We supply builders of assembly, test and battery-cell machines, who want a compact ball screw linear axis to which they bolt their own motor.
It is sold bare: no motor, brake, switches or cables.

1. Stroke 400 mm. Payload 115 kg lying or 39 kg upright, at 0.5 m/s and 8 m/s². Thrust 1265 N.
2. The carriage must carry, one at a time: 8090 N down, 6800 N sideways, 300 Nm in roll, 310 Nm in pitch or yaw.
3. Customers' motor kits give 2.5 Nm at up to 3000 rpm. They centre on a 46 mm spigot, at most 3 mm proud, and bolt to four M6 threads on a 65 mm circle at 12, 3, 6 and 9 o'clock. They mate with half a 30 mm curved-jaw coupling: three jaws 10.5 mm long, 17 mm inside, ending 25.5 mm before the mounting face. It sees 290 N radially.
4. Payload plates have two rows 122 mm apart: M5 at 30 and 55 mm either side of the middle, and a 6 H7 pin at the middle. Plates may overhang the carriage.
5. The axis lies on a flat machine face, held by M6 screws from below or size 5 slot nuts. Both sides take proximity switches for size 8 slots.
6. At most 710 mm long with coupling, 165 mm wide, 100 mm high and 11.5 kg.
7. Running into either end at full speed with 115 kg must cause no metal contact and no lasting damage.
8. Use is indoors, dry, behind guards. Parts dropped from above must stay off the screw. A hand resting on the middle of its top (50 N) must not press fixed parts onto moving ones.
9. No metal with more than 1% copper or zinc, plating included.
10. Regreasing without dismantling; bearings changed without realigning the screw.
11. Lost motion on reversal up to 0.2 mm.
12. About 3,000 a year, at a middle price.

## Design

The motor kit almost settles the screw's lead. At 3000 rpm, 0.5 m/s needs at least 10 mm per turn. At 2.5 Nm and 90% efficiency, 1265 N allows at most 2π × 2500 × 0.9 / 1265 = 11.2 mm. I take 10 mm. Full thrust then needs 1265 × 0.01 / 2π = 2.0 Nm, or 2.24 Nm with the nut's losses, which leaves 0.26 Nm for seals and bearings.

With a carriage of about 2 kg, the lying load needs 117 × 8 = 936 N and the upright one 41 × (9.81 + 8) = 730 N. Both are inside 1265 N. This lead back-drives, so an upright axis needs a brake in its motor kit.

A 16 mm rolled screw has a root of about 13.2 mm. Over the 582 mm between bearing centres, taken as hinged at both ends, it whirls at about 4,700 rpm. A 12 mm screw with the same groove would whirl at about 3,300 rpm, too close to 3000.

**Fitting the nut between the rails**

One central size 15 rail would be cheaper, but roll kills it: 300 Nm shared by two blocks, across a rail 15 mm wide, is 10 kN on each side of each block. Two rails 71 mm apart turn the same moment into 300 / 0.071 / 2 = 2.1 kN per block. Four blocks share 8090 N, about 2 kN each.

The screw could lie under the rails. With a 10 mm floor, the nut flange turned to be 40 mm high, 24 mm guides, a 21 mm carriage plate and 15 mm more to the payload face, that stack is 110 mm, over the 100 mm limit. So the screw runs between the rails, 44 mm above the foot.

The blocks leave 37 mm between them. The nut's 28 mm body fits there inside a keel under the carriage, but its flange, 40 mm across the flats, does not. The flange therefore sits ahead of the blocks, in a pocket 6 mm deep in the carriage's drive end, and the front blocks stand 7 mm further back than the rear pair's position would suggest. Block spacing is 69.6 mm, so 310 Nm in pitch gives 310 / 0.0696 / 2 = 2.2 kN per block. The 8090 N, at the carriage's middle, lie 3.5 mm off the blocks' centre and bring the front ones to 2.2 kN too.

Only the right blocks have a shoulder on the carriage. The left ones find their place from their own rail and are tightened last, so the two rails don't fight each other. The nut has 0.6 mm of play in its seat for the same reason: it is tightened while gauges hold both screw journals in line.

**Covering it without losing length**

Bellows would keep everything out. Packed to a sixth of the stroke they need about 67 mm at each end, where I now have 18.5 mm, and the axis would grow to about 737 mm. Instead a fixed arched cover spans from cap to cap, and the carriage reaches round it with two ribs. The rib tops stand at 89.5 mm, above the cover at 86 and the caps at 87, so an overhanging plate passes clear. The price is an open gap along both sides.

The cover's edge runs 2.5 mm above the carriage plate. Four T-shaped webs bring its section to about 2,150 mm⁴, and 50 N at mid-span bends it 50 × 576³ / (48 × 70,000 × 2150) = 1.3 mm. Without the webs it would bend about 2.8 mm and rub.

**Screw ends and motor face**

A double-row angular contact bearing, 12 x 32 x 15.9, takes thrust both ways at the drive end. A lock nut clamps its inner ring through a spacer, and a threaded ring clamps its outer ring and also forms the 46 mm spigot. Thrust never passes the coupling. The radial 290 N acts about 30 mm ahead of the shaft's thread relief; there the 10.4 mm section, less the hole for the hub screw, sees about 80 MPa before any notch effect.

The far bearing, 10 x 26 x 8, slides in its cap, because an aluminium frame and a steel screw grow differently: 572 × 11e-6 × 30 = 0.2 mm over 30 K. It has 2 mm of room outward.

The hub grips the 10 mm shaft end by a slit and an M4 screw. At 3 kN and a friction of 0.15 it holds at least 0.15 × 3000 × 10 = 4.5 Nm, against 2.5.

**Running out of track**

Two polyurethane buffers in each cap meet the carriage 0.5 mm past the stroke and can give 9 mm before metal meets metal. The load brings ½ × 117 × 0.5² = 14.6 J. With a modulus of 60 MPa, one buffer makes about 60 × 103 / 18 = 343 N/mm, so a pair stops the load in 6.5 mm at 4.5 kN. At 40 MPa it takes 8.0 mm. The spinning screw adds about ¼ × 0.83 × 0.008² × 314² = 1.3 J and the motor's rotor adds its own share, so the real figures are higher.

This is the hardest load on the end cap, which is only 11 mm thick. A cross beam leads the force to its upper screws. I estimate that the casting begins to yield at 3.9 to 4.8 kN, so there is no margin. If the motor keeps pushing, the stop takes 8.6 mm and 5.9 kN, and softer buffers bottom. The brief doesn't promise that the customer's drive switches off first, so this stays open until cap and buffers change.

**Making it**

Three thousand a year pays for extrusion dies. Profile, cover and carriage are 6063-T6, sawn and anodised; slots, ribs and webs come free with the section. I mill only what must be true: the profile's foot, ends and rail grooves, and on the carriage mainly the block seats, shoulder, keel and rib tops.

The drive cap milled from solid would start as a blank of about 0.95 kg, much of it turned to chips. Both caps are pressure die-cast, with ribs and draft, and machined only at their joints, seats, holes and threads. The alloy is AlSi10Mg(Fe), with at most 0.1% copper and 0.15% zinc. A380, which is what the caster available to us pours, holds 3 to 4% copper and would break the battery plants' rule. So both caps go to another caster, which may raise their price. The alloy yields at about 140 MPa against A380's 160, and the end cap has still to be sized for that.

Ring and spacer are turned stainless steel, which needs no plating. The hub is turned and milled 6061. The buffers are injection-moulded polyurethane. Rails with blocks, screw with nut, bearings, nipples, seals and fasteners are bought, the fasteners without zinc. There are no cables or hoses.

**Assembly and service**

The dowels are pressed into the profile, then the rails go down, each against its outer shoulder. Once their screws are tight, thin resin is run into the 0.1 mm on their inner side and sets hard. The carriage with its blocks slides on, then the screw passes through it. The drive cap, fixed bearing, spacer, lock nut, ring and hub follow, then the far bearing, end cap and cover. Each cap sits on two dowels in the profile, one in a round hole and one in a slot, so it returns to its place without setting. Three nipples on the carriage's ribs feed the guides and the nut. One is on the right and two on the left, so both sides must stay within reach.

**Check against the brief**

1. Stroke, speed, payload and acceleration: met by calculation, with 400 mm, 0.5 m/s at 3000 rpm and at most 936 of 1265 N. Full thrust isn't shown: the friction of seals and bearings must be worked out and tested to stay within 0.26 Nm.
2. Guide loads: 2.1 to 2.2 kN per block for down, roll and pitch. The blocks must be ordered for that, and their life is to be tested. Sideways is less sure. One rail is pushed away from its shoulder, and friction alone doesn't hold it: about three M4 screws near the carriage, tightened to 3750 N each, 3 × 3750 × 0.15 = 1.7 kN against a 3.4 kN share. It would shift 0.1 mm before the groove's other side or the opposite rail took over. So hard-setting resin fills the 0.1 mm beside each rail, which makes a worn rail harder to change. Yaw is no surer: it pushes each block sideways with 2.2 kN, and a block's own four screws hold 4 × 3750 × 0.15 = 2.25 kN by friction. That is no margin on a guessed coefficient, so before release the blocks need stops on their free sides, set once the rails are aligned; the model doesn't have them yet. Both are to be tested.
3. Motor interface: met; 46 mm spigot 2.7 mm proud (limit 3), four M6 on 65 mm, and 10.5 mm jaws, 17 mm inside, ending 25.5 mm before the face. The shaft's fatigue life under 290 N is to be worked out with the relief's notch, then tested. 
4. Payload pattern and overhang: met, with rows 122 mm apart, M5 at 30 and 55 mm, 6 H7 bores at the middle, and 2.5 mm between plate and caps.
5. Mounting and switches: met, with ten M6 threads, slots below and on both sides, and magnets in the carriage. The caps close the ends of the foot and switch slots, so these need nuts and switches that go in through the opening.
6. Size and mass: met, at 640.5 of 710 mm, 148 of 165 mm over the nipples, 89.5 of 100 mm and 10.2 of 11.5 kg.
7. End stop: missed. With the drive off, the load alone stops within the 9 mm, but the motor's rotor adds to it, and the end cap is already at its yield point. If the motor keeps pushing, the cap is past it. The end cap must become thicker and the buffers longer, worked out for the heaviest rotor and a pushing motor and then tested; 69.5 mm of length are free for this, but a longer screw whirls sooner. The model below doesn't have this, and that holds up its release.
8. Cover: the hand load is met with 1.3 of 2.5 mm. Parts falling straight down are kept off; the open sides rely on the customer's guards.
9. Copper and zinc: met by the pieces we make. Against 1%, 6061 holds at most 0.4% copper and 0.25% zinc, 6063 and the caps less, and 303 stainless, ordered as 1.4305, at most 1% copper. Bought parts, with their plating, are to be ordered to the rule.
10. Regreasing and bearing changes: met, by the outside nipples and the doweled caps; the nut stays tight.
11. Lost motion: the nut is to be ordered at 0.15 mm, which leaves 0.05 of the 0.2 mm for fixed bearing and coupling; to be tested.
12. Price: not costed, so not shown; it must be worked out before release, with the new caster's price.

design.py (build123d, millimetres) builds the pieces and their assembly, and ends with product, the parts list, where each made piece names the folder of its shop programs. Its other words: bodies: what moves as one, the first standing still; joins: how the copies of a body hold; joints: a tree, each at 0 in the pose drawn; stops: copies that meet at the end of a range; couples: gears, screws, belts and cables; order: each copy with the way it comes from, and how far; show: about six seconds of the product at work; stands: false if it is held, hung or bolted down; mounted: what a wall, door or bench holds; carries: the load of its use; yearly: how many are made in a year; spec: the ratings, loads, sizes and flows of such a product; tools: tool points with their payload; unit: two parts of one bought reducer or screw. Part 1 of 2:

FILE: design.py
"""Ball screw linear axis, size 120: 400 stroke, 10 lead, two profile-rail guides under an arched cover."""

import functools
import math

from build123d import *


# ---- Main sizes: x across, y along the stroke from the drive face, z up from the profile's foot
STROKE = 400
LEAD = 10
AXIS_Z = 44
DRIVE_CAP_T = 32
END_CAP_T = 11
CARRIAGE_L = 135
END_GAP = 18.5
OVERRUN = 0.5  # free travel past each end of the stroke
CRUSH = 9  # the buffers can give so much at either end before metal meets metal
PROFILE_L = STROKE + CARRIAGE_L + 2 * END_GAP
END_CAP_Y = DRIVE_CAP_T + PROFILE_L
MIDDLE_Y = DRIVE_CAP_T + PROFILE_L / 2
CARRIAGE_Y = DRIVE_CAP_T + END_GAP + CARRIAGE_L / 2
SIDES = (-1, 1)

# ---- Standard screws
PITCH = {2.5: 0.45, 4: 0.7, 5: 0.8, 6: 1.0, 8: 1.0, 12: 1.0}  # M8 and M12 are fine threads
CLEARANCE = {4: 4.5, 5: 5.5}
SOCKET_HEAD = {4: (7, 3), 5: (8.5, 4)}  # ISO 4762: head, key
SUNK_HEAD_D = 8.96  # ISO 10642 M4

# ---- Profile rail guide, size 15, accuracy class H, normal slim block
RAIL_X = 35.5
RAIL_SEAT_Z = 29.5
RAIL_W, RAIL_H = 15, 16.2
RAIL_L = PROFILE_L - 2
RAIL_PITCH, RAIL_HOLES = 60, 10
RAIL_HOLE_YS = [(k - (RAIL_HOLES - 1) / 2) * RAIL_PITCH for k in range(RAIL_HOLES)]
RAIL_GRIP = 10.3
RAIL_SIDE = [(7.1, 0), (7.5, 0.4), (7.5, 4.2), (5.5, 6.2), (5.5, 9.4), (7.5, 11.4), (7.5, 13.4), (6.2, 14.7), (6.2, 15.8), (5.8, RAIL_H)]
BLOCK_YS = (-31.3, 38.3)  # from the carriage's middle; the front blocks stand behind the nut's flange
BLOCK_W, BLOCK_H, BLOCK_L = 34, 24, 39.2
BLOCK_UNDER = 4.1
BLOCK_HOLES, BLOCK_THREAD = 26, 6
RETURN_CAP_L = 9.5
RETURN_CAP_DROP = 0.1  # below the block's top
PORT_OFFSET = BLOCK_L / 2 + 4.5  # from a block's middle to the grease port of its return cap
PORT_YS = (BLOCK_YS[0] + PORT_OFFSET, BLOCK_YS[1] - PORT_OFFSET)
O_RING_BORE, O_RING_CORD = 3, 1
O_RING_SEAT_D, O_RING_ROOM = O_RING_BORE + 2 * O_RING_CORD, 0.8

# ---- Profile
FOOT_X, WALL_X, WALL_Z = 60, 65, 61.5
WAIST_Z = 22
LIP_INNER_X = 56.5
WALL_INNER_X = 53.6
SENSOR_SLOT_Z = 56.8
SIDE_SLOT_Z = 34.3
FOOT_SLOT_X = 40
T_SLOT = [(2.6, 0, 0.5), (2.6, 1.8, 0.4), (5.2, 1.8, 0.5), (5.2, 4, 0.8), (2.9, 6.4, 0.8)]  # for slot nuts of size 5: across, deep, radius
SENSOR_SLOT = [(2.55, 0, 0.4), (2.55, 1.7, 0.4), (3.2, 2.3, 0.4), (3.2, 4.8, 0.8)]  # for proximity switches of slot size 8
CLAMP_GROOVE = [(FOOT_X, 3.4, 0.6), (57, 4.4, 0.6), (57, 8.3, 0.6), (FOOT_X, 8.3, 0.4)]
CHANNEL_X, FLOOR_Z = 25, 10
SHOULDER_H, SEAT_PLAY = 2.5, 0.1  # each rail lies in a groove, against its outer shoulder
SEAT_OUTER_X = 46.5
GUTTER_Z = 26
MILL_STOCK = 0.5
CHAMBER = [(43, 9.5, 1.5), (47, 9.5, 1.5), (47, 17.5, 2), (56, 17.5, 1.5), (56, 22.5, 1.5), (43, 22.5, 1.5)]
CAP_SCREWS = [(side * x, z) for x, z in ((58, 46), (52.5, 12.5)) for side in SIDES]
CAP_THREAD = 16
DOWELS = [(side * 31.5, 22) for side in SIDES]
DOWEL_D, DOWEL_L, DOWEL_IN_PROFILE = 4, 12, 7
DOWEL_PRESS_D, DOWEL_FIT_D, DOWEL_SLOT_L = 3.98, 4.02, 4.8  # pressed into the profile; a reamed hole locates each cap and a slot clocks it
RAIL_THREAD = 11
FOOT_HOLE_X, FOOT_HOLE_PITCH, FOOT_THREAD = 29, 120, 12  # ten M6 for direct bolting from below
FOOT_HOLES = [(side * FOOT_HOLE_X, side * k * FOOT_HOLE_PITCH) for side in SIDES for k in range(-2, 3)]

# ---- Cover
COVER_Y = 14
COVER_L = PROFILE_L + 22
COVER_X, COVER_Z, COVER_R = 54, 86, 320
COVER_T = 2.2
SKIRT_Z, SKIRT_R = 77, 3.5
COVER_SCREW_X, COVER_SCREW_END = 31.5, 9
COVER_SCREW_YS = (COVER_SCREW_END, COVER_L - COVER_SCREW_END)
COVER_HEAD_Z = 84
PAD_W, PAD_Z = 9, 80  # ribs that carry the screws
WEB_XS, WEB_FOOT_W, WEB_FOOT_T = (-43.5, -20, 20, 43.5), 7, 1.8  # T-webs that bear a hand's weight

# ---- Caps: built with the joint face on z = 0, the outer face toward +z and y as the height
CAP_SIDE = [(59, 1.5, 3), (59, 22.7, 9), (64, 27.7, 3), (64, 61, 3), (59, 66, 9)]
CAP_CROWN, CAP_CORNER_R, CAP_EDGE_R = 87, 3.5, 0.5
OUTER_DRAFT, INNER_DRAFT, SHALLOW_DRAFT = 1, 2, 3.5
HEAD_POCKET_D, HEAD_POCKET_DEPTH, HEAD_POCKET_NECK = 11.4, 5.4, 9
RECESS_X, RECESS_Z = 55, 75.8
LEDGE_X, LEDGE_Z, TOWER_Z = 12, 82.4, 80.8
DRIVE_RECESS = DRIVE_CAP_T - COVER_Y + 0.4
END_RECESS = COVER_Y + COVER_L - END_CAP_Y + 1
SEAT_W, SEAT_R = 15, 3  # milled seat for the cover's rib
COVER_THREAD = 7.1  # ends past the screw's tip, and its core hole leaves a floor in the end cap's lugs
POCKET_SIDE = [(55.5, 5, 0), (55.5, 24, 0), (60.5, 29, 0), (60.5, 59.5, 0), (52.5, 67.5, 0), (52.5, 79.2, 0), (19, 82.6, 0), (13, 78.6, 0)]
POCKET_R, POCKET_FLOOR_R = 2.6, 1.2
BEAM_X, BEAM_Z, BEAM_W = 51, 50.5, 5  # leads the buffers' force to the end cap's upper screws, over the rails' ends
END_POCKET_SIDE = [(54.5, 5.5, 0), (54.5, 37, 0), (45, BEAM_Z - 2, 0), (45, BEAM_Z + 2, 0), (54, 56.5, 0), (60.5, 56.5, 0), *POCKET_SIDE[-5:]]
DRIVE_RIB_W, END_RIB_W, DRIVE_TOWER_W, END_TOWER_W = 3, 4, 7.4, 8.4
NOTCH = [(WALL_X + 1, 5, 0), (61, 5, 1), (58.6, 2.9, 1)]  # lets slot nuts past the end cap: x, half height, radius
SCREW_BOSS_D, MOTOR_BOSS_D, DOWEL_BOSS_D, BUFFER_BOSS_D = 14.5, 11, 8, 14
CAP_WALL = 4
DRIVE_BOSS_D, END_BOSS_D, END_BOSS_H = 42, 36, 8
LUG_L, LUG_Z = END_GAP - OVERRUN - CRUSH, 68.5
MOTOR_PCD, MOTOR_THREAD = 65, 12  # motor interface T46: four M6
MOTOR_HOLES = [(MOTOR_PCD / 2 * dx, AXIS_Z + MOTOR_PCD / 2 * dz) for dx, dz in ((1, 0), (0, 1), (-1, 0), (0, -1))]
BUFFERS = [(side * COVER_SCREW_X, 60) for side in SIDES]
BUFFER_SEAT_D, BUFFER_SEAT_DEPTH = 8, 7
BUFFER_BOSS_CORE_D, MOTOR_BOSS_CORE_D, MOTOR_BOSS_CORE_DEPTH = 7.4, 6.5, 13  # lighten the drive cap's bosses
DOWEL_HOLE_DEPTH = 6
# Ribs of the right half: from, to, width
DRIVE_RIBS = [((0, AXIS_Z), (WALL_X, AXIS_Z), DRIVE_RIB_W), *[((x, 0), (x, CAP_CROWN), DRIVE_RIB_W) for x in (0, COVER_SCREW_X)]]
END_RIBS = [((0, BEAM_Z), (WALL_X, BEAM_Z), BEAM_W), ((0, 0), (0, CAP_CROWN), END_RIB_W), ((COVER_SCREW_X, BEAM_Z), BUFFERS[1], END_RIB_W),
            ((0, AXIS_Z), DOWELS[1], END_RIB_W), (DOWELS[1], (DOWELS[1][0], 0), END_RIB_W)]

# ---- Fixed bearing 3201 with its retainer ring, by their y
FIXED_BORE, FIXED_D, FIXED_W = 12, 32, 15.9
SHOULDER_Y, SHOULDER_D = 29, 26
FIXED_Y = SHOULDER_Y - FIXED_W
SPIGOT_D, SPIGOT_PROUD, SPIGOT_IN = 46, 2.7, 2.5  # motor interface T46: centring spigot
SPIGOT_SEAT_DEPTH, SPIGOT_PLAY = 3, 0.04
RING_THREAD_D, RING_PITCH = 36, 1.5
RING_THREAD_FROM, RING_THREAD_TO, RING_CHAMFER = 5, 10.5, 1
CAP_RING_THREAD_TO = RING_THREAD_TO + 0.5 + 3 * RING_PITCH  # the tap's lead of three pitches lies wholly past the ring
CAP_RING_CORE_TO = CAP_RING_THREAD_TO + 0.5
RING_RELIEF_D, RING_NOSE_D = 33.7, 31.5
RING_MOUTH_D, RING_MOUTH_TO, RING_BORE_D = 33, 1.2, 27
SPANNER_PCD, SPANNER_D, SPANNER_DEPTH = 40, 4, 3
SPACER_D, SPACER_BORE, SPACER_L = 18, 12.1, 5
LOCK_NUT_AF, LOCK_NUT_T = 18, 6  # ISO 4035 M12 x 1; it clamps the inner ring, so no thrust passes the coupling
LOCK_THREAD_TO, LOCK_RELIEF_D, LOCK_RELIEF_W = 9.5, 10.4, 1.5

# ---- Floating bearing 6000 with clearance C3
FLOAT_BORE, FLOAT_D, FLOAT_W = 10, 26, 8
FLOAT_Y = END_CAP_Y - 5
FLOAT_SEAT_D, FLOAT_SEAT_DEPTH = 26.02, 5
END_ROOM_D, END_ROOM_DEPTH = 21, 8
CLIP_GROOVE_D, CLIP_T = 8, 1
FLOAT_SHOULDER_D, FLOAT_SHOULDER_L = 12.5, 3  # leaves the inner ring's face free for a puller

# ---- Coupling hub: half of a curved-jaw coupling of 30 mm, built from its rear face along +z
HUB_D, HUB_REAR_Y, HUB_L = 30, 0.5, 15.5
HUB_BORE, HUB_BORE_DEPTH = 10, 8
HUB_RECESS_D, HUB_RECESS_DEPTH = 9.4, 4
HUB_GROOVE_Z, HUB_GROOVE_W, HUB_GROOVE_DEPTH = 11, 1.5, 0.25
JAW_L, JAW_INNER_R, JAW_FLANK_R = 10.5, 8.5, 12
JAW_INNER_HALF, JAW_OUTER_HALF = 14, 20  # half angles
JAW_ANGLES = (60, 180, 300)
JAW_CHAMFER = 0.4
SLIT_W = 1
CLAMP_OFFSET, CLAMP_Z, CLAMP_SEAT_X, CLAMP_POCKET_W = 10, 5.3, 4.5, 7.5
BALANCE_ANGLES, BALANCE_Z, BALANCE_D, BALANCE_DEPTH = (5, 80), 6.5, 2, 1  # two balancing holes

# ---- Ball screw 16 x 10, right-handed, with flanged nut to DIN 69051 form B
SCREW_D, BALL_D = 16, 3.2
SCREW_FROM, SCREW_TO = HUB_REAR_Y - HUB_BORE_DEPTH, FLOAT_Y + 11
FIXED_JOURNAL_D, FLOAT_JOURNAL_D = 11.996, 10.004  # h5, clamped by the lock nut; k5, pressed
STUB_TO, STUB_THREAD = 1, 15
NUT_D, NUT_L = 28, 40
FLANGE_D, FLANGE_FLATS, FLANGE_T, FLANGE_PCD = 48, 40, 10, 38
NUT_HOLES = [(FLANGE_PCD / 2 * math.cos(math.radians(a)), FLANGE_PCD / 2 * math.sin(math.radians(a))) for a in (45, 90, 135, 225, 270, 315)]
NUT_THREAD, NUT_HEAD_H = 12, 5
NUT_PORT_ANGLE, NUT_PORT_DEPTH, PORT_PLUG_L = 112.5, 7, 4  # the standard's M6 port in the flange's rim; it is plugged, and fed through the bearing face
NUT_PORT_WAY = (math.cos(math.radians(NUT_PORT_ANGLE)), math.sin(math.radians(NUT_PORT_ANGLE)))
NUT_PORT = tuple(FLANGE_PCD / 2 * k for k in NUT_PORT_WAY)
WIPER_D, WIPER_T = 22, 3
WIPER_ZS = (-FLANGE_T, NUT_L - WIPER_T)

# ---- Carriage, built about its middle
RIB_INNER_X, RIB_OUTER_X, RIB_UNDER_Z, RIB_TOP_Z = 56, 65.5, 63.5, 89.5
RIB_CORNER_R, RIB_CHAMFER = 2.2, 0.4
PLATE_X, PLATE_TOP_Z = 54, 74.5
PLATE_UNDER_Z = RAIL_SEAT_Z + BLOCK_H
KEEL_X, KEEL_Z, KEEL_CHAMFER = 17.8, 20, 9
DATUM_X, DATUM_H = RAIL_X - BLOCK_W / 2, 3  # the right blocks lie against this shoulder; the left ones have none, and follow their rail
KEEL_BORE_D = 26.5
NUT_SEAT_D, NUT_SEAT_DEPTH = NUT_D + 0.6, NUT_L + 1  # the play lets the nut take its place from the screw's bearings
FLANGE_POCKET_W, FLANGE_SINK = FLANGE_FLATS + 2, FLANGE_T + NUT_HEAD_H + CRUSH + OVERRUN - END_GAP  # leaves the buffers their crush
NUT_Y = FLANGE_SINK - CARRIAGE_L / 2
PAYLOAD_X, PAYLOAD_YS, PAYLOAD_THREAD = 61, (-55, -30, 30, 55), 10  # payload interface: eight M5, two bores 6 H7
LOCATING_D, LOCATING_DEPTH = 6, 8
BLOCK_SCREWS = [(sx * RAIL_X + dx * BLOCK_HOLES / 2, y + dy * BLOCK_HOLES / 2) for sx in SIDES for dx in SIDES for y in BLOCK_YS for dy in SIDES]
BLOCK_SCREW_Z, BLOCK_BORE_D = PLATE_UNDER_Z + 15, 7.5
NIPPLE_Z, NUT_NIPPLE_Y, NIPPLE_THREAD = 69.3, -35, 7
NIPPLES = [(1, 0), (-1, 0), (-1, NUT_NIPPLE_Y)]  # side, y
FLAG_Y, FLAG_Z, FLAG_THREAD = 13, 71.5, 5
GALLERY_X, GALLERY_Z, GALLERY_DEPTH = 38.5, 66.5, CARRIAGE_L / 2 - PORT_YS[0]  # drilled from the far end with the plug's core drill
PLUG_D, PLUG_L, PLUG_THREAD = 8, 8, 11
PORT_D, PORT_SEAT_DEPTH = 2.5, O_RING_ROOM - RETURN_CAP_DROP
NUT_FEED_D, NUT_FEED_DEPTH, NUT_FEED_RISE = 3, 28, 10  # rises by so many degrees from the flange's port to the third nipple's way
NUT_FEED_AT = (NUT_PORT[0], NUT_Y + O_RING_ROOM, AXIS_Z + NUT_PORT[1])
NUT_FEED_WAY = (0, math.cos(math.radians(NUT_FEED_RISE)), math.sin(math.radians(NUT_FEED_RISE)))
MAGNET_D, MAGNET_T, MAGNET_Z = 6, 3, 58.3
MAGNET_SEAT_D, MAGNET_SEAT_DEPTH = 6.1, 3.2

# ---- Buffer of polyurethane, 98 Shore A; a pair stops the rated load from full speed within the crush
BUFFER_D, BUFFER_TIP_D, BUFFER_CORE_D = 13, 11, 3.6
BUFFER_L = END_GAP - OVERRUN
BUFFER_PIN_D, BUFFER_PIN_L = 8.2, 6
BARB_D, BARB_Z = 8.6, -3

ON_END = (Align.CENTER, Align.CENTER, Align.MIN)
HANGING = (Align.CENTER, Align.CENTER, Align.MAX)


# ---- Sketches and cutters that several pieces use
def both_sides(half):
    """Corners of the right half, from the bottom up, completed by their mirror image."""
    return half + [(-x, *rest) for x, *rest in reversed(half) if x]


def rounding(before, corner, after):
    """Start, middle and end of the arc at a corner (x, y, radius); a sharp corner is one point."""
    at, radius = Vector(*corner[:2]), corner[2] if len(corner) > 2 else 0
    if not radius:
        return [at]
    back, ahead = (Vector(*before[:2]) - at).normalized(), (Vector(*after[:2]) - at).normalized()
    half = math.acos(back.dot(ahead)) / 2
    reach = radius / math.tan(half)
    return [at + back * reach, at + (back + ahead).normalized() * (radius / math.sin(half) - radius), at + ahead * reach]


def outline(corners):
    """A face from corners (x, y) or (x, y, radius)."""
    turns = [rounding(corners[k - 1], c, corners[(k + 1) % len(corners)]) for k, c in enumerate(corners)]
    edges = []
    for last, turn in zip(turns[-1:] + turns, turns):
        edges.append(Edge.make_line(last[-1], turn[0]))
        if len(turn) == 3:
            edges.append(Edge.make_three_point_arc(*turn))
    face = Face(Wire(edges))
    return Sketch([face if face.normal_at().Z > 0 else -face])


def arch(crown, x):
    """Height at x of the arc with that crown that is concentric with the cover."""
    centre = COVER_Z - COVER_R
    return centre + math.sqrt((crown - centre) ** 2 - x**2)


def turned(points):
    """A solid of revolution about z from its (radius, z) corners."""
    with BuildPart() as part:
        revolve(Plane.XZ * outline(points), Axis.Z)
    return part.part


def point_of(d):
    """Length of a 118 degree drill's point."""
    return d / 2 / math.tan(math.radians(59))


def drilled(d, depth, lead=0):
    """Cutter for a blind hole that runs from z = 0 down."""
    mouth = [(d / 2 + lead, 0), (d / 2, -lead)] if lead else [(d / 2, 0)]
    return turned([(0, 0), *mouth, (d / 2, -depth), (0, -depth - point_of(d))])


def pilot_of(d):
    """The drill before a reamer."""
    return round(d - 0.2, 1)


def reamed(d, depth):
    """Cutter for a blind reamed hole with its lead-in; the drill goes 1 deeper."""
    pilot = pilot_of(d)
    return turned([(0, 0), (d / 2 + 0.3, 0), (d / 2, -0.3), (d / 2, -depth), (pilot / 2, -depth), (pilot / 2, -depth - 1), (0, -depth - 1 - point_of(pilot))])


def core_depth(d, thread):
    """Depth of the core hole for a thread of that length."""
    return thread + 3 * PITCH[d]


def tapped(d, thread, depth=None):
    """Cutter for a blind tapped hole with its core hole and lead-in."""
    core, depth = d - PITCH[d], depth or core_depth(d, thread)
    return turned([(0, 0), (d / 2 + 0.15, 0), (d / 2, -0.15), (d / 2, -thread), (core / 2, -thread), (core / 2, -depth), (0, -depth - point_of(core))])


def facing(at, normal):
    """The place on a face whose z points out of the metal."""
    return Plane(at, z_dir=normal).location


# ---- Profile
def profile_corners(stock=0):
    """The extruded section; stock lies on the foot and in the grooves for the rails."""
    def slot(shape):
        return [(-a, deep, r) for a, deep, r in shape] + list(reversed(shape))

    inner_x, outer_x, seat_z = RAIL_X - RAIL_W / 2 - SEAT_PLAY + stock, RAIL_X + RAIL_W / 2 - stock, RAIL_SEAT_Z + stock
    top_z, inside_r = RAIL_SEAT_Z + SHOULDER_H, 0.5 if stock else 0
    return both_sides([
        *[(FOOT_SLOT_X + a, deep or -stock, r) for a, deep, r in slot(T_SLOT)],
        (FOOT_X, -stock, 1.5 + stock), *CLAMP_GROOVE, (FOOT_X, WAIST_Z, 9), (WALL_X, WAIST_Z + WALL_X - FOOT_X, 3),
        *[(WALL_X - deep, SIDE_SLOT_Z + a, r) for a, deep, r in slot(T_SLOT)],
        *[(WALL_X - deep, SENSOR_SLOT_Z + a, r) for a, deep, r in slot(SENSOR_SLOT)],
        (WALL_X, WALL_Z, 1.5), (LIP_INNER_X, WALL_Z, 0.5), (LIP_INNER_X, 54, 1), (WALL_INNER_X, 51.5, 1),
        (WALL_INNER_X, GUTTER_Z, 2), (SEAT_OUTER_X, GUTTER_Z, 2), (SEAT_OUTER_X, top_z, 1), (outer_x, top_z, inside_r), (outer_x, seat_z, inside_r),
        (inner_x, seat_z, inside_r), (inner_x, top_z, inside_r), (CHANNEL_X, top_z, 1), (CHANNEL_X, FLOOR_Z + 5, 3), (CHANNEL_X - 5, FLOOR_Z, 3)])


def profile_chambers():
    return [[(side * x, z, r) for x, z, r in CHAMBER] for side in SIDES]


def make_profile():
    """Built about its middle."""
    with BuildPart() as profile:
        extrude(Plane.XZ * outline(profile_corners()), PROFILE_L / 2, both=True)
        for chamber in profile_chambers():
            extrude(Plane.XZ * outline(chamber), PROFILE_L / 2, both=True, mode=Mode.SUBTRACT)
        with Locations([(side * RAIL_X, y, RAIL_SEAT_Z) for side in SIDES for y in RAIL_HOLE_YS]):
            add(tapped(4, RAIL_THREAD), mode=Mode.SUBTRACT)
        with Locations([facing((x, y, 0), (0, 0, -1)) for x, y in FOOT_HOLES]):
            add(tapped(6, FOOT_THREAD), mode=Mode.SUBTRACT)
        with Locations([facing((x, end * PROFILE_L / 2, z), (0, end, 0)) for end in SIDES for x, z in CAP_SCREWS]):
            add(tapped(5, CAP_THREAD), mode=Mode.SUBTRACT)
        with Locations([facing((x, end * PROFILE_L / 2, z), (0, end, 0)) for end in SIDES for x, z in DOWELS]):
            add(drilled(DOWEL_PRESS_D, DOWEL_IN_PROFILE, 0.3), mode=Mode.SUBTRACT)
    return profile.part


# ---- Cover
def cover_section():
    under, skirt_x = COVER_Z - COVER_T, COVER_X - COVER_T
    with BuildSketch() as section:
        with BuildLine():
            ThreePointArc((-COVER_X, arch(COVER_Z, COVER_X)), (0, COVER_Z), (COVER_X, arch(COVER_Z, COVER_X)))
            ThreePointArc((-skirt_x, arch(under, skirt_x)), (0, under), (skirt_x, arch(under, skirt_x)))
            for s in SIDES:
                Polyline((s * COVER_X, arch(COVER_Z, COVER_X)), (s * COVER_X, SKIRT_Z), (s * skirt_x, SKIRT_Z), (s * skirt_x, arch(under, skirt_x)))
        make_face()
        with Locations([(s * COVER_SCREW_X, PAD_Z) for s in SIDES]):
            Rectangle(PAD_W, 3.2, align=(Align.CENTER, Align.MIN))
        fillet(section.vertices().filter_by(lambda v: abs(v.X) > COVER_X - 0.1 and v.Y > SKIRT_Z + 1), SKIRT_R)
        fillet(section.vertices().filter_by(lambda v: abs(abs(v.X) - skirt_x) < 0.01 and v.Y > SKIRT_Z + 1), SKIRT_R - COVER_T)
        fillet(section.vertices().filter_by(lambda v: v.Y < SKIRT_Z + 0.1), 0.6)
        fillet(section.vertices().filter_by(lambda v: abs(abs(v.X) - COVER_SCREW_X) < PAD_W), 0.5)
        for x in WEB_XS:
            with Locations((x, SKIRT_Z)):
                Rectangle(COVER_T, arch(under, x) + COVER_T / 2 - SKIRT_Z, align=(Align.CENTER, Align.MIN))
                Rectangle(WEB_FOOT_W, WEB_FOOT_T, align=(Align.CENTER, Align.MIN))
        fillet(section.vertices().filter_by(lambda v: any(abs(v.X - x) < WEB_FOOT_W / 2 + 0.1 for x in WEB_XS)), 0.5)
    return section.sketch


def make_cover():
    """Built from its drive end."""
    sink = turned([(0, 2), (SUNK_HEAD_D / 2 + 2, 2), (CLEARANCE[4] / 2, (CLEARANCE[4] - SUNK_HEAD_D) / 2), (CLEARANCE[4] / 2, -6), (0, -6)])
    with BuildPart() as cover:
        extrude(Plane.XZ * cover_section(), COVER_L, dir=(0, 1, 0))
        with Locations([(s * COVER_SCREW_X, y, COVER_HEAD_Z) for s in SIDES for y in COVER_SCREW_YS]):
            add(sink, mode=Mode.SUBTRACT)
    return cover.part


# ---- Caps
def cap_outline():
    x = CAP_SIDE[-1][0]
    with BuildSketch() as sketch:
        add(outline(both_sides([*CAP_SIDE, (x, CAP_CROWN + 1, 0)])))
        with Locations((0, COVER_Z - COVER_R)):
            Circle(COVER_R + CAP_CROWN - COVER_Z, mode=Mode.INTERSECT)
        fillet(sketch.vertices().group_by(Axis.Y)[-1], CAP_CORNER_R)
    return sketch.sketch


@functools.cache
def cap_body(thickness):
    """The outside of a cap, with the open pockets for its screw heads."""
    with BuildPart() as head_room:
        with BuildSketch(Plane.XY.offset(thickness)) as pockets:
            for x, y in CAP_SCREWS:
                with Locations((x, y)):
                    Circle(HEAD_POCKET_D / 2)
                    RectangleRounded(10, HEAD_POCKET_NECK, 1.5, align=(Align.MIN if x > 0 else Align.MAX, Align.CENTER))
            fillet(pockets.vertices().filter_by(lambda v: any(abs(abs(v.Y - y) - HEAD_POCKET_NECK / 2) < 0.01 and abs(v.X - x) < 5 for x, y in CAP_SCREWS)), 1.5)
        extrude(amount=-HEAD_POCKET_DEPTH, taper=SHALLOW_DRAFT)
        fillet(head_room.edges().group_by(Axis.Z)[0], 0.7)
    with BuildPart() as body:
        extrude(cap_outline(), thickness, taper=OUTER_DRAFT)
        fillet(body.faces().sort_by(Axis.Z)[-1].edges(), CAP_EDGE_R)
        add(head_room.part, mode=Mode.SUBTRACT)
    return body.part


@functools.cache
def cover_recess(depth, draft, tower_w):
    """The room in a cap that takes the cover's end; it leaves the middle boss and the two screw towers standing."""
    inner, outer = COVER_SCREW_X - tower_w / 2, COVER_SCREW_X + tower_w / 2
    corners = [(LEDGE_X, LEDGE_Z, 1), (LEDGE_X, RECESS_Z, 1.4), (inner, RECESS_Z, 1.4), (inner, TOWER_Z, 0.8), (outer, TOWER_Z, 0.8), (outer, RECESS_Z, 1.4),
               (RECESS_X, RECESS_Z, 1.4), (RECESS_X, CAP_CROWN + 3, 0)]
    with BuildPart() as recess:
        extrude(outline(both_sides(corners)), depth, taper=draft)
        fillet(recess.edges().group_by(Axis.Z)[-1].filter_by(lambda e: e.center().Y < CAP_CROWN), 0.6)
    return recess.part


def cap_plan(side, boss_d, tower_w, ribs):
    """What is left of a cap's joint face between its rim, ribs and bosses."""
    with BuildSketch() as plan:
        add(outline(both_sides(side)))
        for places, d in (([(0, AXIS_Z)], boss_d), (CAP_SCREWS, SCREW_BOSS_D), (DOWELS, DOWEL_BOSS_D), (BUFFERS, BUFFER_BOSS_D)):
            with Locations(places):
                Circle(d / 2, mode=Mode.SUBTRACT)
        for first, last, width in ribs:
            SlotCenterPoint((Vector(first) + Vector(last)) / 2, last, width, mode=Mode.SUBTRACT)
        with Locations(BUFFERS):
            Rectangle(tower_w, 25, align=(Align.CENTER, Align.MIN), mode=Mode.SUBTRACT)
    return plan.sketch


def cap_pockets(plan, depth, draft):
    """The right half of a plan, rounded, sunk and mirrored."""
    with BuildPart() as pockets:
        for face in plan.faces().filter_by(lambda f: f.area > 100 and f.center().X > 0):
            rim = face.outer_wire().offset_2d(-POCKET_R).offset_2d(POCKET_R + 1.5).offset_2d(-1.5)
            extrude(Face(rim), depth, dir=(0, 0, 1), taper=draft)
        fillet(pockets.edges().group_by(Axis.Z)[-1], POCKET_FLOOR_R)
        mirror(about=Plane.YZ)
    return pockets.part


def cover_seats(depth, screw_z):
    """Cutters for the two milled seats under the cover and their M4 threads."""
    with BuildPart() as cutters:
        with BuildSketch(Plane.XZ.offset(-PAD_Z)):
            with Locations([(s * COVER_SCREW_X, depth) for s in SIDES]):
                RectangleRounded(SEAT_W, depth + LUG_L + 2 * SEAT_R, SEAT_R, align=(Align.CENTER, Align.MAX))
        extrude(amount=-3)
        with Locations([facing((s * COVER_SCREW_X, PAD_Z, screw_z), (0, 1, 0)) for s in SIDES]):
            add(tapped(4, COVER_THREAD))
    return cutters.part


def joint_face_holes(thickness, hole, slot):
    """Cutters for a cap's screw holes, buffer seats, dowel hole and dowel slot; the hole lies under the right rail."""
    with BuildPart() as cutters:
        with Locations(CAP_SCREWS):
            Cylinder(CLEARANCE[5] / 2, thickness, align=ON_END)
        with Locations(facing((*hole, 0), (0, 0, -1))):
            add(reamed(DOWEL_FIT_D, DOWEL_HOLE_DEPTH))
        for lead, depth, taper in ((0, DOWEL_HOLE_DEPTH, 0), (0.3, 0.3, 45)):
            with BuildSketch():
                with Locations(slot):
                    SlotOverall(DOWEL_SLOT_L + 2 * lead, DOWEL_FIT_D + 2 * lead)
            extrude(amount=depth, taper=taper)
        with Locations(BUFFERS):
            Cylinder(BUFFER_SEAT_D / 2, BUFFER_SEAT_DEPTH, align=ON_END)
    return cutters.part


@functools.cache
def drive_cap_pockets():
    """The pockets leave a cone behind the spigot's seat; the bosses are cored from behind."""
    floor = DRIVE_CAP_T - CAP_WALL
    with BuildSketch() as plan:
        add(cap_plan(POCKET_SIDE, DRIVE_BOSS_D, DRIVE_TOWER_W, DRIVE_RIBS))
        with Locations(MOTOR_HOLES):
            Circle(MOTOR_BOSS_D / 2, mode=Mode.SUBTRACT)
    with BuildPart() as pockets:
        add(cap_pockets(plan.sketch, floor, INNER_DRAFT))
        with Locations((0, AXIS_Z, floor + 1)):
            Cone(DRIVE_BOSS_D / 2 - 1, DRIVE_BOSS_D / 2 + 7.5, 7, align=HANGING, mode=Mode.SUBTRACT)
        for places, d, depth in ((BUFFERS, BUFFER_BOSS_CORE_D, floor - 1), (MOTOR_HOLES, MOTOR_BOSS_CORE_D, MOTOR_BOSS_CORE_DEPTH)):
            with Locations(places):
                add(turned([(0, 0), (d / 2, 0), (d / 2 - 0.7, depth, 1), (0, depth)]))
    return pockets.part


def make_drive_cap():
    t, core = DRIVE_CAP_T, (RING_THREAD_D - RING_PITCH) / 2
    steps = [(SPIGOT_D / 2 + 0.3, 0), (SPIGOT_D / 2, 0.3), (SPIGOT_D / 2, SPIGOT_SEAT_DEPTH), (RING_THREAD_D / 2 + 0.2, SPIGOT_SEAT_DEPTH),
             (RING_THREAD_D / 2, SPIGOT_SEAT_DEPTH + 0.2), (RING_THREAD_D / 2, CAP_RING_THREAD_TO), (core, CAP_RING_THREAD_TO), (core, CAP_RING_CORE_TO), (FIXED_D / 2 + 0.4, CAP_RING_CORE_TO),
             (FIXED_D / 2, CAP_RING_CORE_TO + 0.4), (FIXED_D / 2, SHOULDER_Y), (SHOULDER_D / 2, SHOULDER_Y), (SHOULDER_D / 2, t)]
    with BuildPart() as cap:
        add(cap_body(t))
        add(cover_recess(DRIVE_RECESS, INNER_DRAFT, DRIVE_TOWER_W), mode=Mode.SUBTRACT)
        add(drive_cap_pockets(), mode=Mode.SUBTRACT)
        with Locations((0, AXIS_Z, t)):
            add(turned([(0, 0), *[(r, -y) for r, y in steps], (0, -t)]), mode=Mode.SUBTRACT)
        with Locations([(x, y, t) for x, y in MOTOR_HOLES]):
            add(tapped(6, MOTOR_THREAD), mode=Mode.SUBTRACT)
        add(joint_face_holes(t, *reversed(DOWELS)), mode=Mode.SUBTRACT)
        add(cover_seats(DRIVE_RECESS, t - COVER_Y - COVER_SCREW_YS[0]), mode=Mode.SUBTRACT)
    return cap.part


@functools.cache
def end_cap_bosses():
    """The bearing boss, the beam and the two cover lugs that reach into the profile."""
    with BuildPart() as bosses:
        with BuildSketch():
            with Locations((0, AXIS_Z)):
                Circle(END_BOSS_D / 2)
        extrude(amount=-END_BOSS_H, taper=SHALLOW_DRAFT)
        with BuildSketch():
            with Locations((0, BEAM_Z)):
                RectangleRounded(2 * BEAM_X, BEAM_W, 2)
        extrude(amount=-END_BOSS_H, taper=SHALLOW_DRAFT)
        with BuildSketch():
            with Locations([(s * COVER_SCREW_X, LUG_Z) for s in SIDES]):
                RectangleRounded(END_TOWER_W, TOWER_Z - LUG_Z, 0.8, align=(Align.CENTER, Align.MIN))
        extrude(amount=-LUG_L, taper=INNER_DRAFT)
    return bosses.part


@functools.cache
def end_cap_pockets():
    return cap_pockets(cap_plan(END_POCKET_SIDE, END_BOSS_D, END_TOWER_W, END_RIBS), END_CAP_T - CAP_WALL, SHALLOW_DRAFT)


@functools.cache
def end_cap_body():
    """With a notch in line with each side slot."""
    notch = [(x, SIDE_SLOT_Z - half, r) for x, half, r in NOTCH] + [(x, SIDE_SLOT_Z + half, r) for x, half, r in reversed(NOTCH)]
    with BuildPart() as body:
        add(cap_body(END_CAP_T))
        for s in SIDES:
            extrude(outline([(s * x, y, r) for x, y, r in notch]), END_CAP_T, dir=(0, 0, 1), taper=-OUTER_DRAFT, mode=Mode.SUBTRACT)
    return body.part


def make_end_cap():
    r, room = FLOAT_SEAT_D / 2, END_ROOM_D / 2
    with BuildPart() as cap:
        add(end_cap_body())
        add(cover_recess(END_RECESS, SHALLOW_DRAFT, END_TOWER_W), mode=Mode.SUBTRACT)
        add(end_cap_pockets(), mode=Mode.SUBTRACT)
        add(end_cap_bosses())
        with Locations((0, AXIS_Z)):
            add(turned([(0, -END_BOSS_H), (r + 0.5, -END_BOSS_H), (r, 0.5 - END_BOSS_H), (r, FLOAT_SEAT_DEPTH), (room, FLOAT_SEAT_DEPTH), (room, END_ROOM_DEPTH), (0, END_ROOM_DEPTH)]), mode=Mode.SUBTRACT)
        add(joint_face_holes(END_CAP_T, *DOWELS), mode=Mode.SUBTRACT)
        add(cover_seats(END_RECESS, COVER_Y + COVER_SCREW_YS[1] - END_CAP_Y), mode=Mode.SUBTRACT)
    return cap.part


# ---- Carriage
def carriage_corners(stock=0):
    """The extruded section; stock lies on the rib tops, on the keel, and on the seats and the shoulder for the blocks."""
    top, under, r = RIB_TOP_Z + stock, PLATE_UNDER_Z - stock, 0.5 if stock else 0
    keel = [(KEEL_X - KEEL_CHAMFER - stock, KEEL_Z - stock, r), (KEEL_X + stock, KEEL_Z + KEEL_CHAMFER + stock, r)]
    shoulder = [(KEEL_X + stock, under - DATUM_H, 0), (DATUM_X + stock, under - DATUM_H, 0), (DATUM_X + stock, under, r)]
    wing = [(PLATE_X, under, r), (PLATE_X, RIB_UNDER_Z, 0.5), (RIB_OUTER_X, RIB_UNDER_Z, 0.5), (RIB_OUTER_X, top, r), (RIB_INNER_X, top, r), (RIB_INNER_X, PLATE_TOP_Z, 1)]
    left = [*keel, (KEEL_X + stock, under, r), *wing]
    return [*keel, *shoulder, *wing, *[(-x, z, radius) for x, z, radius in reversed(left)]]


def grease_way_depth(y):
    """From the rib's side to a guide's gallery, or to just past the nut's feed."""
    return RIB_OUTER_X - (abs(NUT_PORT[0]) - NUT_FEED_D / 2 if y == NUT_NIPPLE_Y else GALLERY_X)


def make_carriage():
    half, seat = CARRIAGE_L / 2, NUT_SEAT_D / 2
    with BuildPart() as carriage:
        extrude(Plane.XZ * outline(carriage_corners()), half, both=True)
        with BuildSketch():
            RectangleRounded(2 * RIB_OUTER_X, CARRIAGE_L, RIB_CORNER_R)
        extrude(amount=RIB_TOP_Z, mode=Mode.INTERSECT)
        chamfer(carriage.edges().group_by(Axis.Z)[-1], RIB_CHAMFER)
        with BuildSketch(Plane.XZ):
            with Locations((0, AXIS_Z)):
                Circle(KEEL_BORE_D / 2)
        extrude(amount=half, both=True, mode=Mode.SUBTRACT)
        # Payload threads and locating bores
        with Locations([(s * PAYLOAD_X, y, RIB_TOP_Z) for s in SIDES for y in PAYLOAD_YS]):
            add(tapped(5, PAYLOAD_THREAD), mode=Mode.SUBTRACT)
        with Locations([(s * PAYLOAD_X, 0, RIB_TOP_Z) for s in SIDES]):
            add(reamed(LOCATING_D, LOCATING_DEPTH), mode=Mode.SUBTRACT)
        # Screws into the guide blocks
        with Locations([(x, y, PLATE_TOP_Z) for x, y in BLOCK_SCREWS]):
            CounterBoreHole(CLEARANCE[4] / 2, BLOCK_BORE_D / 2, PLATE_TOP_Z - BLOCK_SCREW_Z, PLATE_TOP_Z - PLATE_UNDER_Z)
        # Pocket, seat and threads for the ball nut
        with Locations((0, NUT_Y, 0)):
            Box(FLANGE_POCKET_W, FLANGE_SINK, RIB_TOP_Z, align=(Align.CENTER, Align.MAX, Align.MIN), mode=Mode.SUBTRACT)
        with Locations(facing((0, NUT_Y, AXIS_Z), (0, -1, 0))):
            add(turned([(0, 0), (seat + 0.5, 0), (seat, -0.5), (seat, -NUT_SEAT_DEPTH), (0, -NUT_SEAT_DEPTH)]), mode=Mode.SUBTRACT)
        with Locations([facing((x, NUT_Y, AXIS_Z + z), (0, -1, 0)) for x, z in NUT_HOLES]):
            add(tapped(5, NUT_THREAD), mode=Mode.SUBTRACT)
        # Grease ways from the nipples to the galleries, the blocks and the nut, with the seats of their O-rings
        for side, y in NIPPLES:
            with Locations(facing((side * RIB_OUTER_X, y, NIPPLE_Z), (side, 0, 0))):
                add(tapped(6, NIPPLE_THREAD, grease_way_depth(y)), mode=Mode.SUBTRACT)
        with Locations([facing((s * GALLERY_X, half, GALLERY_Z), (0, 1, 0)) for s in SIDES]):
            add(tapped(PLUG_D, PLUG_THREAD, GALLERY_DEPTH), mode=Mode.SUBTRACT)
        with Locations([facing((s * RAIL_X, y, PLATE_UNDER_Z), (0, 0, -1)) for s in SIDES for y in PORT_YS]):
            add(drilled(PORT_D, GALLERY_Z - PLATE_UNDER_Z), mode=Mode.SUBTRACT)
            Cylinder(O_RING_SEAT_D / 2, PORT_SEAT_DEPTH, align=HANGING, mode=Mode.SUBTRACT)
        with Locations(facing(NUT_FEED_AT, (0, -1, 0))):
            Cylinder(O_RING_SEAT_D / 2, O_RING_ROOM, align=ON_END, mode=Mode.SUBTRACT)
        with Locations(facing(NUT_FEED_AT, -Vector(NUT_FEED_WAY)) * Pos(0, 0, 1)):
            add(drilled(NUT_FEED_D, NUT_FEED_DEPTH + 1), mode=Mode.SUBTRACT)
        # Threads for a switch flag, and the magnets' seats
        with Locations([facing((s * RIB_OUTER_X, end * FLAG_Y, FLAG_Z), (s, 0, 0)) for s in SIDES for end in SIDES]):
            add(tapped(2.5, FLAG_THREAD), mode=Mode.SUBTRACT)
        with Locations([facing((s * PLATE_X, 0, MAGNET_Z), (s, 0, 0)) for s in SIDES]):
            add(drilled(MAGNET_SEAT_D, MAGNET_SEAT_DEPTH), mode=Mode.SUBTRACT)
    return carriage.part


# ---- Turned and moulded pieces
def make_retainer_ring():
    """z = 0 lies in the drive face, +z points outward."""
    spigot, thread, relief, nose = (SPIGOT_D - SPIGOT_PLAY) / 2, RING_THREAD_D / 2, RING_RELIEF_D / 2, RING_NOSE_D / 2
    mouth, bore, c = RING_MOUTH_D / 2, RING_BORE_D / 2, 0.3
    with BuildPart() as ring:
        add(turned([
            (mouth, SPIGOT_PROUD - c), (mouth + c, SPIGOT_PROUD), (spigot - c, SPIGOT_PROUD), (spigot, SPIGOT_PROUD - c), (spigot, c - SPIGOT_IN), (spigot - c, -SPIGOT_IN),
            (relief, -SPIGOT_IN), (relief, -RING_THREAD_FROM), (thread, -RING_THREAD_FROM), (thread, RING_CHAMFER - RING_THREAD_TO), (thread - RING_CHAMFER, -RING_THREAD_TO),
            (nose, -RING_THREAD_TO, 0.4), (nose, c - FIXED_Y), (nose - c, -FIXED_Y), (bore, -FIXED_Y), (bore, -RING_MOUTH_TO), (mouth, -RING_MOUTH_TO, 0.4)]))
        with Locations((0, 0, SPIGOT_PROUD)), PolarLocations(SPANNER_PCD / 2, 4):
            add(drilled(SPANNER_D, SPANNER_DEPTH), mode=Mode.SUBTRACT)
    return ring.part


def jaw_corners():
    """Inner and outer corner of the jaw that lies on +x, on its +y flank."""
    return [(r * math.cos(math.radians(a)), r * math.sin(math.radians(a))) for r, a in ((JAW_INNER_R, JAW_INNER_HALF), (HUB_D / 2, JAW_OUTER_HALF))]


def balance_holes():
    """Place and outward direction of the hub's balancing holes."""
    ways = [Vector(1, 0, 0).rotate(Axis.Z, angle) for angle in BALANCE_ANGLES]
    return [(way * HUB_D / 2 + Vector(0, 0, BALANCE_Z), way) for way in ways]


def make_coupling_hub():
    r, c, (inner, outer) = HUB_D / 2, 0.3, jaw_corners()
    bore, hole, recess, floor = HUB_BORE / 2, CLEARANCE[5] / 2, HUB_RECESS_D / 2, HUB_L - HUB_RECESS_DEPTH
    groove = r - HUB_GROOVE_DEPTH
    with BuildPart() as hub:
        with BuildSketch(Plane.XY.offset(HUB_L), mode=Mode.PRIVATE) as jaw:
            with BuildLine():
                ThreePointArc((inner[0], -inner[1]), (JAW_INNER_R, 0), inner)
                RadiusArc(inner, outer, -JAW_FLANK_R)
                ThreePointArc(outer, (r, 0), (outer[0], -outer[1]))
                RadiusArc((outer[0], -outer[1]), (inner[0], -inner[1]), -JAW_FLANK_R)
            make_face()
        for angle in JAW_ANGLES:
            extrude(jaw.sketch.rotate(Axis.Z, angle), JAW_L, dir=(0, 0, 1))
        chamfer(hub.edges().group_by(Axis.Z)[-1], JAW_CHAMFER)
        add(turned([
            (bore + c, 0), (r - c, 0), (r, c), (r, HUB_GROOVE_Z), (groove, HUB_GROOVE_Z), (groove, HUB_GROOVE_Z + HUB_GROOVE_W), (r, HUB_GROOVE_Z + HUB_GROOVE_W), (r, HUB_L),
            (recess + c, HUB_L), (recess, HUB_L - c), (recess, floor), (hole, floor), (hole, HUB_BORE_DEPTH), (bore, HUB_BORE_DEPTH), (bore, c)]))
        Box(SLIT_W, r, HUB_L, align=(Align.CENTER, Align.MIN, Align.MIN), mode=Mode.SUBTRACT)
        with Locations(facing((0, CLAMP_OFFSET, CLAMP_Z), (1, 0, 0))):
            add(turned([(0, r), (CLEARANCE[4] / 2, r), (CLEARANCE[4] / 2, 0), (2, 0), (2, -r), (0, -r)]), mode=Mode.SUBTRACT)
        with BuildSketch(Plane.YZ.offset(CLAMP_SEAT_X)):
            SlotCenterPoint((r, CLAMP_Z), (CLAMP_OFFSET, CLAMP_Z), CLAMP_POCKET_W)
        extrude(amount=r, mode=Mode.SUBTRACT)
        with Locations([facing(at, out) for at, out in balance_holes()]):
            add(drilled(BALANCE_D, BALANCE_DEPTH), mode=Mode.SUBTRACT)
    return hub.part


def make_spacer():
    with BuildPart() as spacer:
        Cylinder(SPACER_D / 2, SPACER_L, align=ON_END)
        Hole(SPACER_BORE / 2)
        chamfer(spacer.edges().filter_by(GeomType.CIRCLE), 0.3)
    return spacer.part


def make_buffer():
    """Its barbed pin holds it in the cap, its shoulder bears there at z = 0, and its tip stops the carriage."""
    pin, core = BUFFER_PIN_D / 2, BUFFER_CORE_D / 2
    with BuildPart() as buffer:
        add(turned([(core + 0.45, -BUFFER_PIN_L), (pin - 0.7, -BUFFER_PIN_L), (BARB_D / 2, BARB_Z), (pin, BARB_Z + 0.3), (pin + 0.05, 0), (BUFFER_D / 2, 0),
                    (BUFFER_D / 2 - 0.05, 2.6), (BUFFER_TIP_D / 2, BUFFER_L, 1.5), (0, BUFFER_L), (0, BUFFER_L - 3), (core, BUFFER_L - 3, 0.8)]))
    return buffer.part


# ---- Bought units
def rail_section(play=0):
    return outline(both_sides([(x + play, z + play * (z > RAIL_H - 1)) for x, z in RAIL_SIDE]))


def make_guide_rail():
    with BuildPart() as rail:
        extrude(Plane.XZ * rail_section(), RAIL_L / 2, both=True)
        with Locations([(0, y, RAIL_H) for y in RAIL_HOLE_YS]):
            CounterBoreHole(2.2, 3.7, RAIL_H - RAIL_GRIP, RAIL_H)
    return rail.part


def block_section(width, top, play):
    with BuildSketch() as section:
        add(outline(both_sides([(width / 2, BLOCK_UNDER, 1), (width / 2, top, 0.6)])))
        add(rail_section(play), mode=Mode.SUBTRACT)
    return section.sketch


def make_guide_block():
    with BuildPart() as block:
        extrude(Plane.XZ * block_section(BLOCK_W, BLOCK_H, 0.04), BLOCK_L / 2, both=True)
        with Locations((0, 0, BLOCK_H)), GridLocations(BLOCK_HOLES, BLOCK_HOLES, 2, 2):
            add(tapped(4, BLOCK_THREAD), mode=Mode.SUBTRACT)
    return block.part


def make_return_cap():
    """Turns the balls round at a block's end and carries its wiper and grease port; built about the block's middle. Every cap's port is pierced"""
    with BuildPart() as cap:
        extrude(Plane.XZ.offset(BLOCK_L / 2) * block_section(BLOCK_W - 0.6, BLOCK_H - RETURN_CAP_DROP, 0.2), RETURN_CAP_L - 1.5, dir=(0, -1, 0))
        extrude(Plane.XZ.offset(BLOCK_L / 2 + RETURN_CAP_L - 1.5) * block_section(BLOCK_W - 2, BLOCK_H - 2, 0.1), 1.5, dir=(0, -1, 0))
        with Locations((0, -PORT_OFFSET, BLOCK_H)):
            Hole(0.8, BLOCK_H - RAIL_H)
    return cap.part

def make_ball_screw():
    """Rolled, with its ends finished by the supplier; z is the axis's y. The groove stops short of the shoulders"""
    r, near, far = SCREW_D / 2, FIXED_JOURNAL_D / 2, FLOAT_JOURNAL_D / 2
    groove, step = FLOAT_Y + FLOAT_W, FLOAT_Y - FLOAT_SHOULDER_L
    stub, lock, relief, journal = HUB_BORE / 2 - 0.005, FIXED_BORE / 2, LOCK_RELIEF_D / 2, LOCK_THREAD_TO + LOCK_RELIEF_W
    track = Helix(LEAD, LEAD, r + 0.2, center=(0, 0, SHOULDER_Y - LEAD))
    with BuildPart() as one_turn:
        with BuildSketch(Plane.XZ):
            with Locations((r + 0.2, SHOULDER_Y - LEAD)):
                Circle(BALL_D / 2)
        sweep(path=track, is_frenet=True)
    with BuildPart() as screw:
        with Locations((0, 0, SHOULDER_Y)):
            Cylinder(r, step - SHOULDER_Y, align=ON_END, rotation=(0, 0, 90))
        with Locations([(0, 0, k * LEAD) for k in range(2, round((FLOAT_Y - SHOULDER_Y) / LEAD))]):
            add(one_turn.part, mode=Mode.SUBTRACT)
        add(turned([(0, SCREW_FROM), (stub - 0.5, SCREW_FROM), (stub, SCREW_FROM + 0.5), (stub, STUB_TO), (lock - 0.6, STUB_TO), (lock, STUB_TO + 0.6), (lock, LOCK_THREAD_TO),
                    (relief, LOCK_THREAD_TO), (relief, journal), (near - 0.5, journal), (near, journal + 0.5), (near, SHOULDER_Y), (0, SHOULDER_Y)]))
        add(turned([(0, step), (FLOAT_SHOULDER_D / 2, step), (FLOAT_SHOULDER_D / 2, FLOAT_Y), (far, FLOAT_Y), (far, groove), (CLIP_GROOVE_D / 2, groove),
                    (CLIP_GROOVE_D / 2, groove + CLIP_T + 0.05), (far, groove + CLIP_T + 0.05), (far, SCREW_TO - 0.5), (far - 0.5, SCREW_TO), (0, SCREW_TO)]))
        with Locations(facing((0, 0, SCREW_FROM), (0, 0, -1))):
            add(tapped(5, STUB_THREAD), mode=Mode.SUBTRACT)
    return screw.part


def nut_port(radius):
    """A point on the axis of the flange's M6 port, in the nut's own frame, whose y points down."""
    return radius * NUT_PORT_WAY[0], -radius * NUT_PORT_WAY[1], -FLANGE_T / 2


def make_ball_nut():
    """The flange's bearing face lies on z = 0, the body toward +z. The supplier drills through that face into the flange's grease port."""
    r, bore = NUT_D / 2 - 0.01, SCREW_D / 2 + 0.05
    with BuildPart() as nut:
        Cylinder(FLANGE_D / 2, FLANGE_T, align=HANGING)
        Box(FLANGE_FLATS, FLANGE_D, FLANGE_T, align=HANGING, mode=Mode.INTERSECT)
        with Locations(NUT_HOLES):
            Hole(CLEARANCE[5] / 2)
        add(turned([(0, 0), (r, 0), (r, NUT_L - 0.8), (r - 0.8, NUT_L), (0, NUT_L)]))
        Hole(bore)
        with Locations([(0, 0, z) for z in WIPER_ZS]):
            Cylinder(WIPER_D / 2, WIPER_T, align=ON_END, mode=Mode.SUBTRACT)
        with Locations(facing(nut_port(FLANGE_D / 2), (*nut_port(1)[:2], 0))):
            Cylinder(3, NUT_PORT_DEPTH, align=HANGING, mode=Mode.SUBTRACT)
            Cylinder(1, FLANGE_D / 2, align=HANGING, mode=Mode.SUBTRACT)
        with Locations(nut_port(FLANGE_PCD / 2)):
            Cylinder(1, FLANGE_T / 2, align=ON_END, mode=Mode.SUBTRACT)
    return nut.part


def make_nut_wiper():
    with BuildPart() as wiper:
        Cylinder(WIPER_D / 2, WIPER_T, align=ON_END)
        Hole(SCREW_D / 2 + 0.05)
    return wiper.part


def inner_ring(bore, land, width):
    with BuildPart() as ring:
        add(turned([(bore / 2 + 0.3, 0), (land / 2, 0), (land / 2, width), (bore / 2 + 0.3, width), (bore / 2, width - 0.3), (bore / 2, 0.3)]))
    return ring.part


def outer_ring(land, outside, width):
    """With balls and seals as one recessed band."""
    seal, rim, r = land / 2 + 0.03, outside / 2 - 3, outside / 2
    with BuildPart() as ring:
        add(turned([(seal, 0.3), (rim, 0.3), (rim, 0), (r - 0.3, 0), (r, 0.3), (r, width - 0.3), (r - 0.3, width), (rim, width), (rim, width - 0.3), (seal, width - 0.3)]))
    return ring.part


def make_fixed_inner_ring():
    return inner_ring(FIXED_BORE, 18.4, FIXED_W)


def make_fixed_outer_ring():
    return outer_ring(18.4, FIXED_D, FIXED_W)


def make_floating_inner_ring():
    return inner_ring(FLOAT_BORE, 15.1, FLOAT_W)


def make_floating_outer_ring():
    return outer_ring(15.1, FLOAT_D, FLOAT_W)


def make_grease_nipple():
    """Cone head to DIN 71412, M6, 7 across flats."""
    with BuildPart() as nipple:
        with BuildSketch():
            RegularPolygon(3.5, 6, major_radius=False)
        extrude(amount=2.4)
        add(turned([(0, -5), (2.5, -5), (3, -4.5), (3, 0), (3.4, 0), (3.4, 2.4), (2.15, 3.7, 0.5), (3.2, 5.6), (2.2, 8.2), (0, 8.2)]))
        with Locations((0, 0, 7.2)):
            Sphere(1.3)
        Cylinder(1.2, 5, align=HANGING, mode=Mode.SUBTRACT)
    return nipple.part


# ---- Standard parts
def socket_screw(d, length):
    head, key = SOCKET_HEAD[d]
    with BuildPart() as screw:
        add(turned([(0, -length), (0.38 * d, -length), (d / 2, 0.12 * d - length), (d / 2, 0), (head / 2, 0), (head / 2, 0.9 * d), (head / 2 - 0.08 * d, d), (0, d)]))
        with BuildSketch(Plane.XY.offset(d)):
            RegularPolygon(key / 2, 6, major_radius=False)
        extrude(amount=-0.55 * d, mode=Mode.SUBTRACT)
    return screw.part


def make_cover_screw():
    with BuildPart() as screw:
        add(turned([(0, -10), (1.6, -10), (2, -9.6), (2, 2 - SUNK_HEAD_D / 2), (SUNK_HEAD_D / 2, 0), (0, 0)]))
        with BuildSketch():
            RegularPolygon(1.25, 6, major_radius=False)
        extrude(amount=-1.8, mode=Mode.SUBTRACT)
    return screw.part


def make_hub_screw():
    """Cheese head with a six-lobe socket T25, ISO 14580."""
    with BuildPart() as screw:
        add(turned([(0, -16), (1.9, -16), (2.5, -15.4), (2.5, 0), (4.25, 0), (4.25, 3.7, 0.5), (0, 3.7)]))
        with BuildSketch(Plane.XY.offset(3.7)):
            Circle(1.65)
            with PolarLocations(1.7, 6, start_angle=30):
                Circle(0.55)
        extrude(amount=-1.8, mode=Mode.SUBTRACT)
    return screw.part


def socket_plug(d, length):
    with BuildPart() as plug:
        add(turned([(0, -length), (d / 2 - 0.6, -length), (d / 2, 0.6 - length), (d / 2, 0), (0, 0)]))
        with BuildSketch():
            RegularPolygon(d / 4, 6, major_radius=False)
        extrude(amount=-length / 2, mode=Mode.SUBTRACT)
    return plug.part


def make_lock_nut():
    flat, corner = LOCK_NUT_AF / 2, LOCK_NUT_AF / 2 + 1.5
    with BuildPart() as nut:
        with BuildSketch():
            RegularPolygon(flat, 6, major_radius=False)
        extrude(amount=LOCK_NUT_T)
        add(turned([(0, 0), (flat - 0.1, 0), (corner, 1.2), (corner, LOCK_NUT_T - 1.2), (flat - 0.1, LOCK_NUT_T), (0, LOCK_NUT_T)]), mode=Mode.INTERSECT)
        Hole(FIXED_BORE / 2)
    return nut.part


def chamfered_pin(d, length, edge):
    with BuildPart() as pin:
        Cylinder(d / 2, length, align=ON_END)
        chamfer(pin.edges().filter_by(GeomType.CIRCLE), edge)
    return pin.part


def make_clip():
    with BuildPart() as clip:
        with BuildSketch():
            Circle(8)
            Circle(CLIP_GROOVE_D / 2, mode=Mode.SUBTRACT)
            Rectangle(8, 6.6, align=(Align.MIN, Align.CENTER), mode=Mode.SUBTRACT)
        extrude(amount=CLIP_T)
    return clip.part


def make_o_ring():
    with BuildPart() as ring:
        Torus((O_RING_BORE + O_RING_CORD) / 2, O_RING_CORD / 2)
    return ring.part


# ---- Assembly
OUT, BACK, UP, DOWN = (0, -1, 0), (0, 1, 0), (0, 0, 1), (0, 0, -1)
FLANGE_Y = CARRIAGE_Y + NUT_Y
PORT_PLUG_WAY = (NUT_PORT_WAY[0], 0, NUT_PORT_WAY[1])
HUB_FRONT = HUB_REAR_Y - HUB_L


def outward(y):
    """On the screw's axis, with the piece's z toward the motor and its y up."""
    return Location((0, y, AXIS_Z), (90, 0, 0))


def inward(y):
    """On the screw's axis, with the piece's z toward the end cap."""
    return Location((0, y, AXIS_Z), (-90, 0, 0))


if __name__ == "__main__":
    rail, block, return_cap, wiper = make_guide_rail(), make_guide_block(), make_return_cap(), make_nut_wiper()
    m4x20, m5x20, m5x40 = socket_screw(4, 20), socket_screw(5, 20), socket_screw(5, 40)
    buffer, nipple, plug, cover_screw, o_ring = make_buffer(), make_grease_nipple(), socket_plug(PLUG_D, PLUG_L), make_cover_screw(), make_o_ring()
    dowel, magnet = chamfered_pin(DOWEL_D, DOWEL_L, 0.4), chamfered_pin(MAGNET_D, MAGNET_T, 0.15)
    blocks = [Location((s * RAIL_X, CARRIAGE_Y + y, RAIL_SEAT_Z)) for s in SIDES for y in BLOCK_YS]
    joint_faces = [(DRIVE_CAP_T, BACK, OUT, 1), (END_CAP_Y, OUT, BACK, -1)]
    assembly = Compound(children=[
        Location((0, MIDDLE_Y, 0)) * make_profile(),  # Profile-1
        Location((0, DRIVE_CAP_T, 0), (90, 0, 0)) * make_drive_cap(),  # Drive cap-1
        Location((0, END_CAP_Y, 0), (90, 180, 0)) * make_end_cap(),  # End cap-1
        Location((0, COVER_Y, 0)) * make_cover(),  # Cover-1
        Location((0, CARRIAGE_Y, 0)) * make_carriage(),  # Carriage-1
        outward(0) * make_retainer_ring(),  # Retainer ring-1
        outward(HUB_REAR_Y) * make_coupling_hub(),  # Coupling hub-1
        inward(FIXED_Y - SPACER_L) * make_spacer(),  # Spacer-1
        outward(FIXED_Y - SPACER_L) * make_lock_nut(),  # Lock nut-1
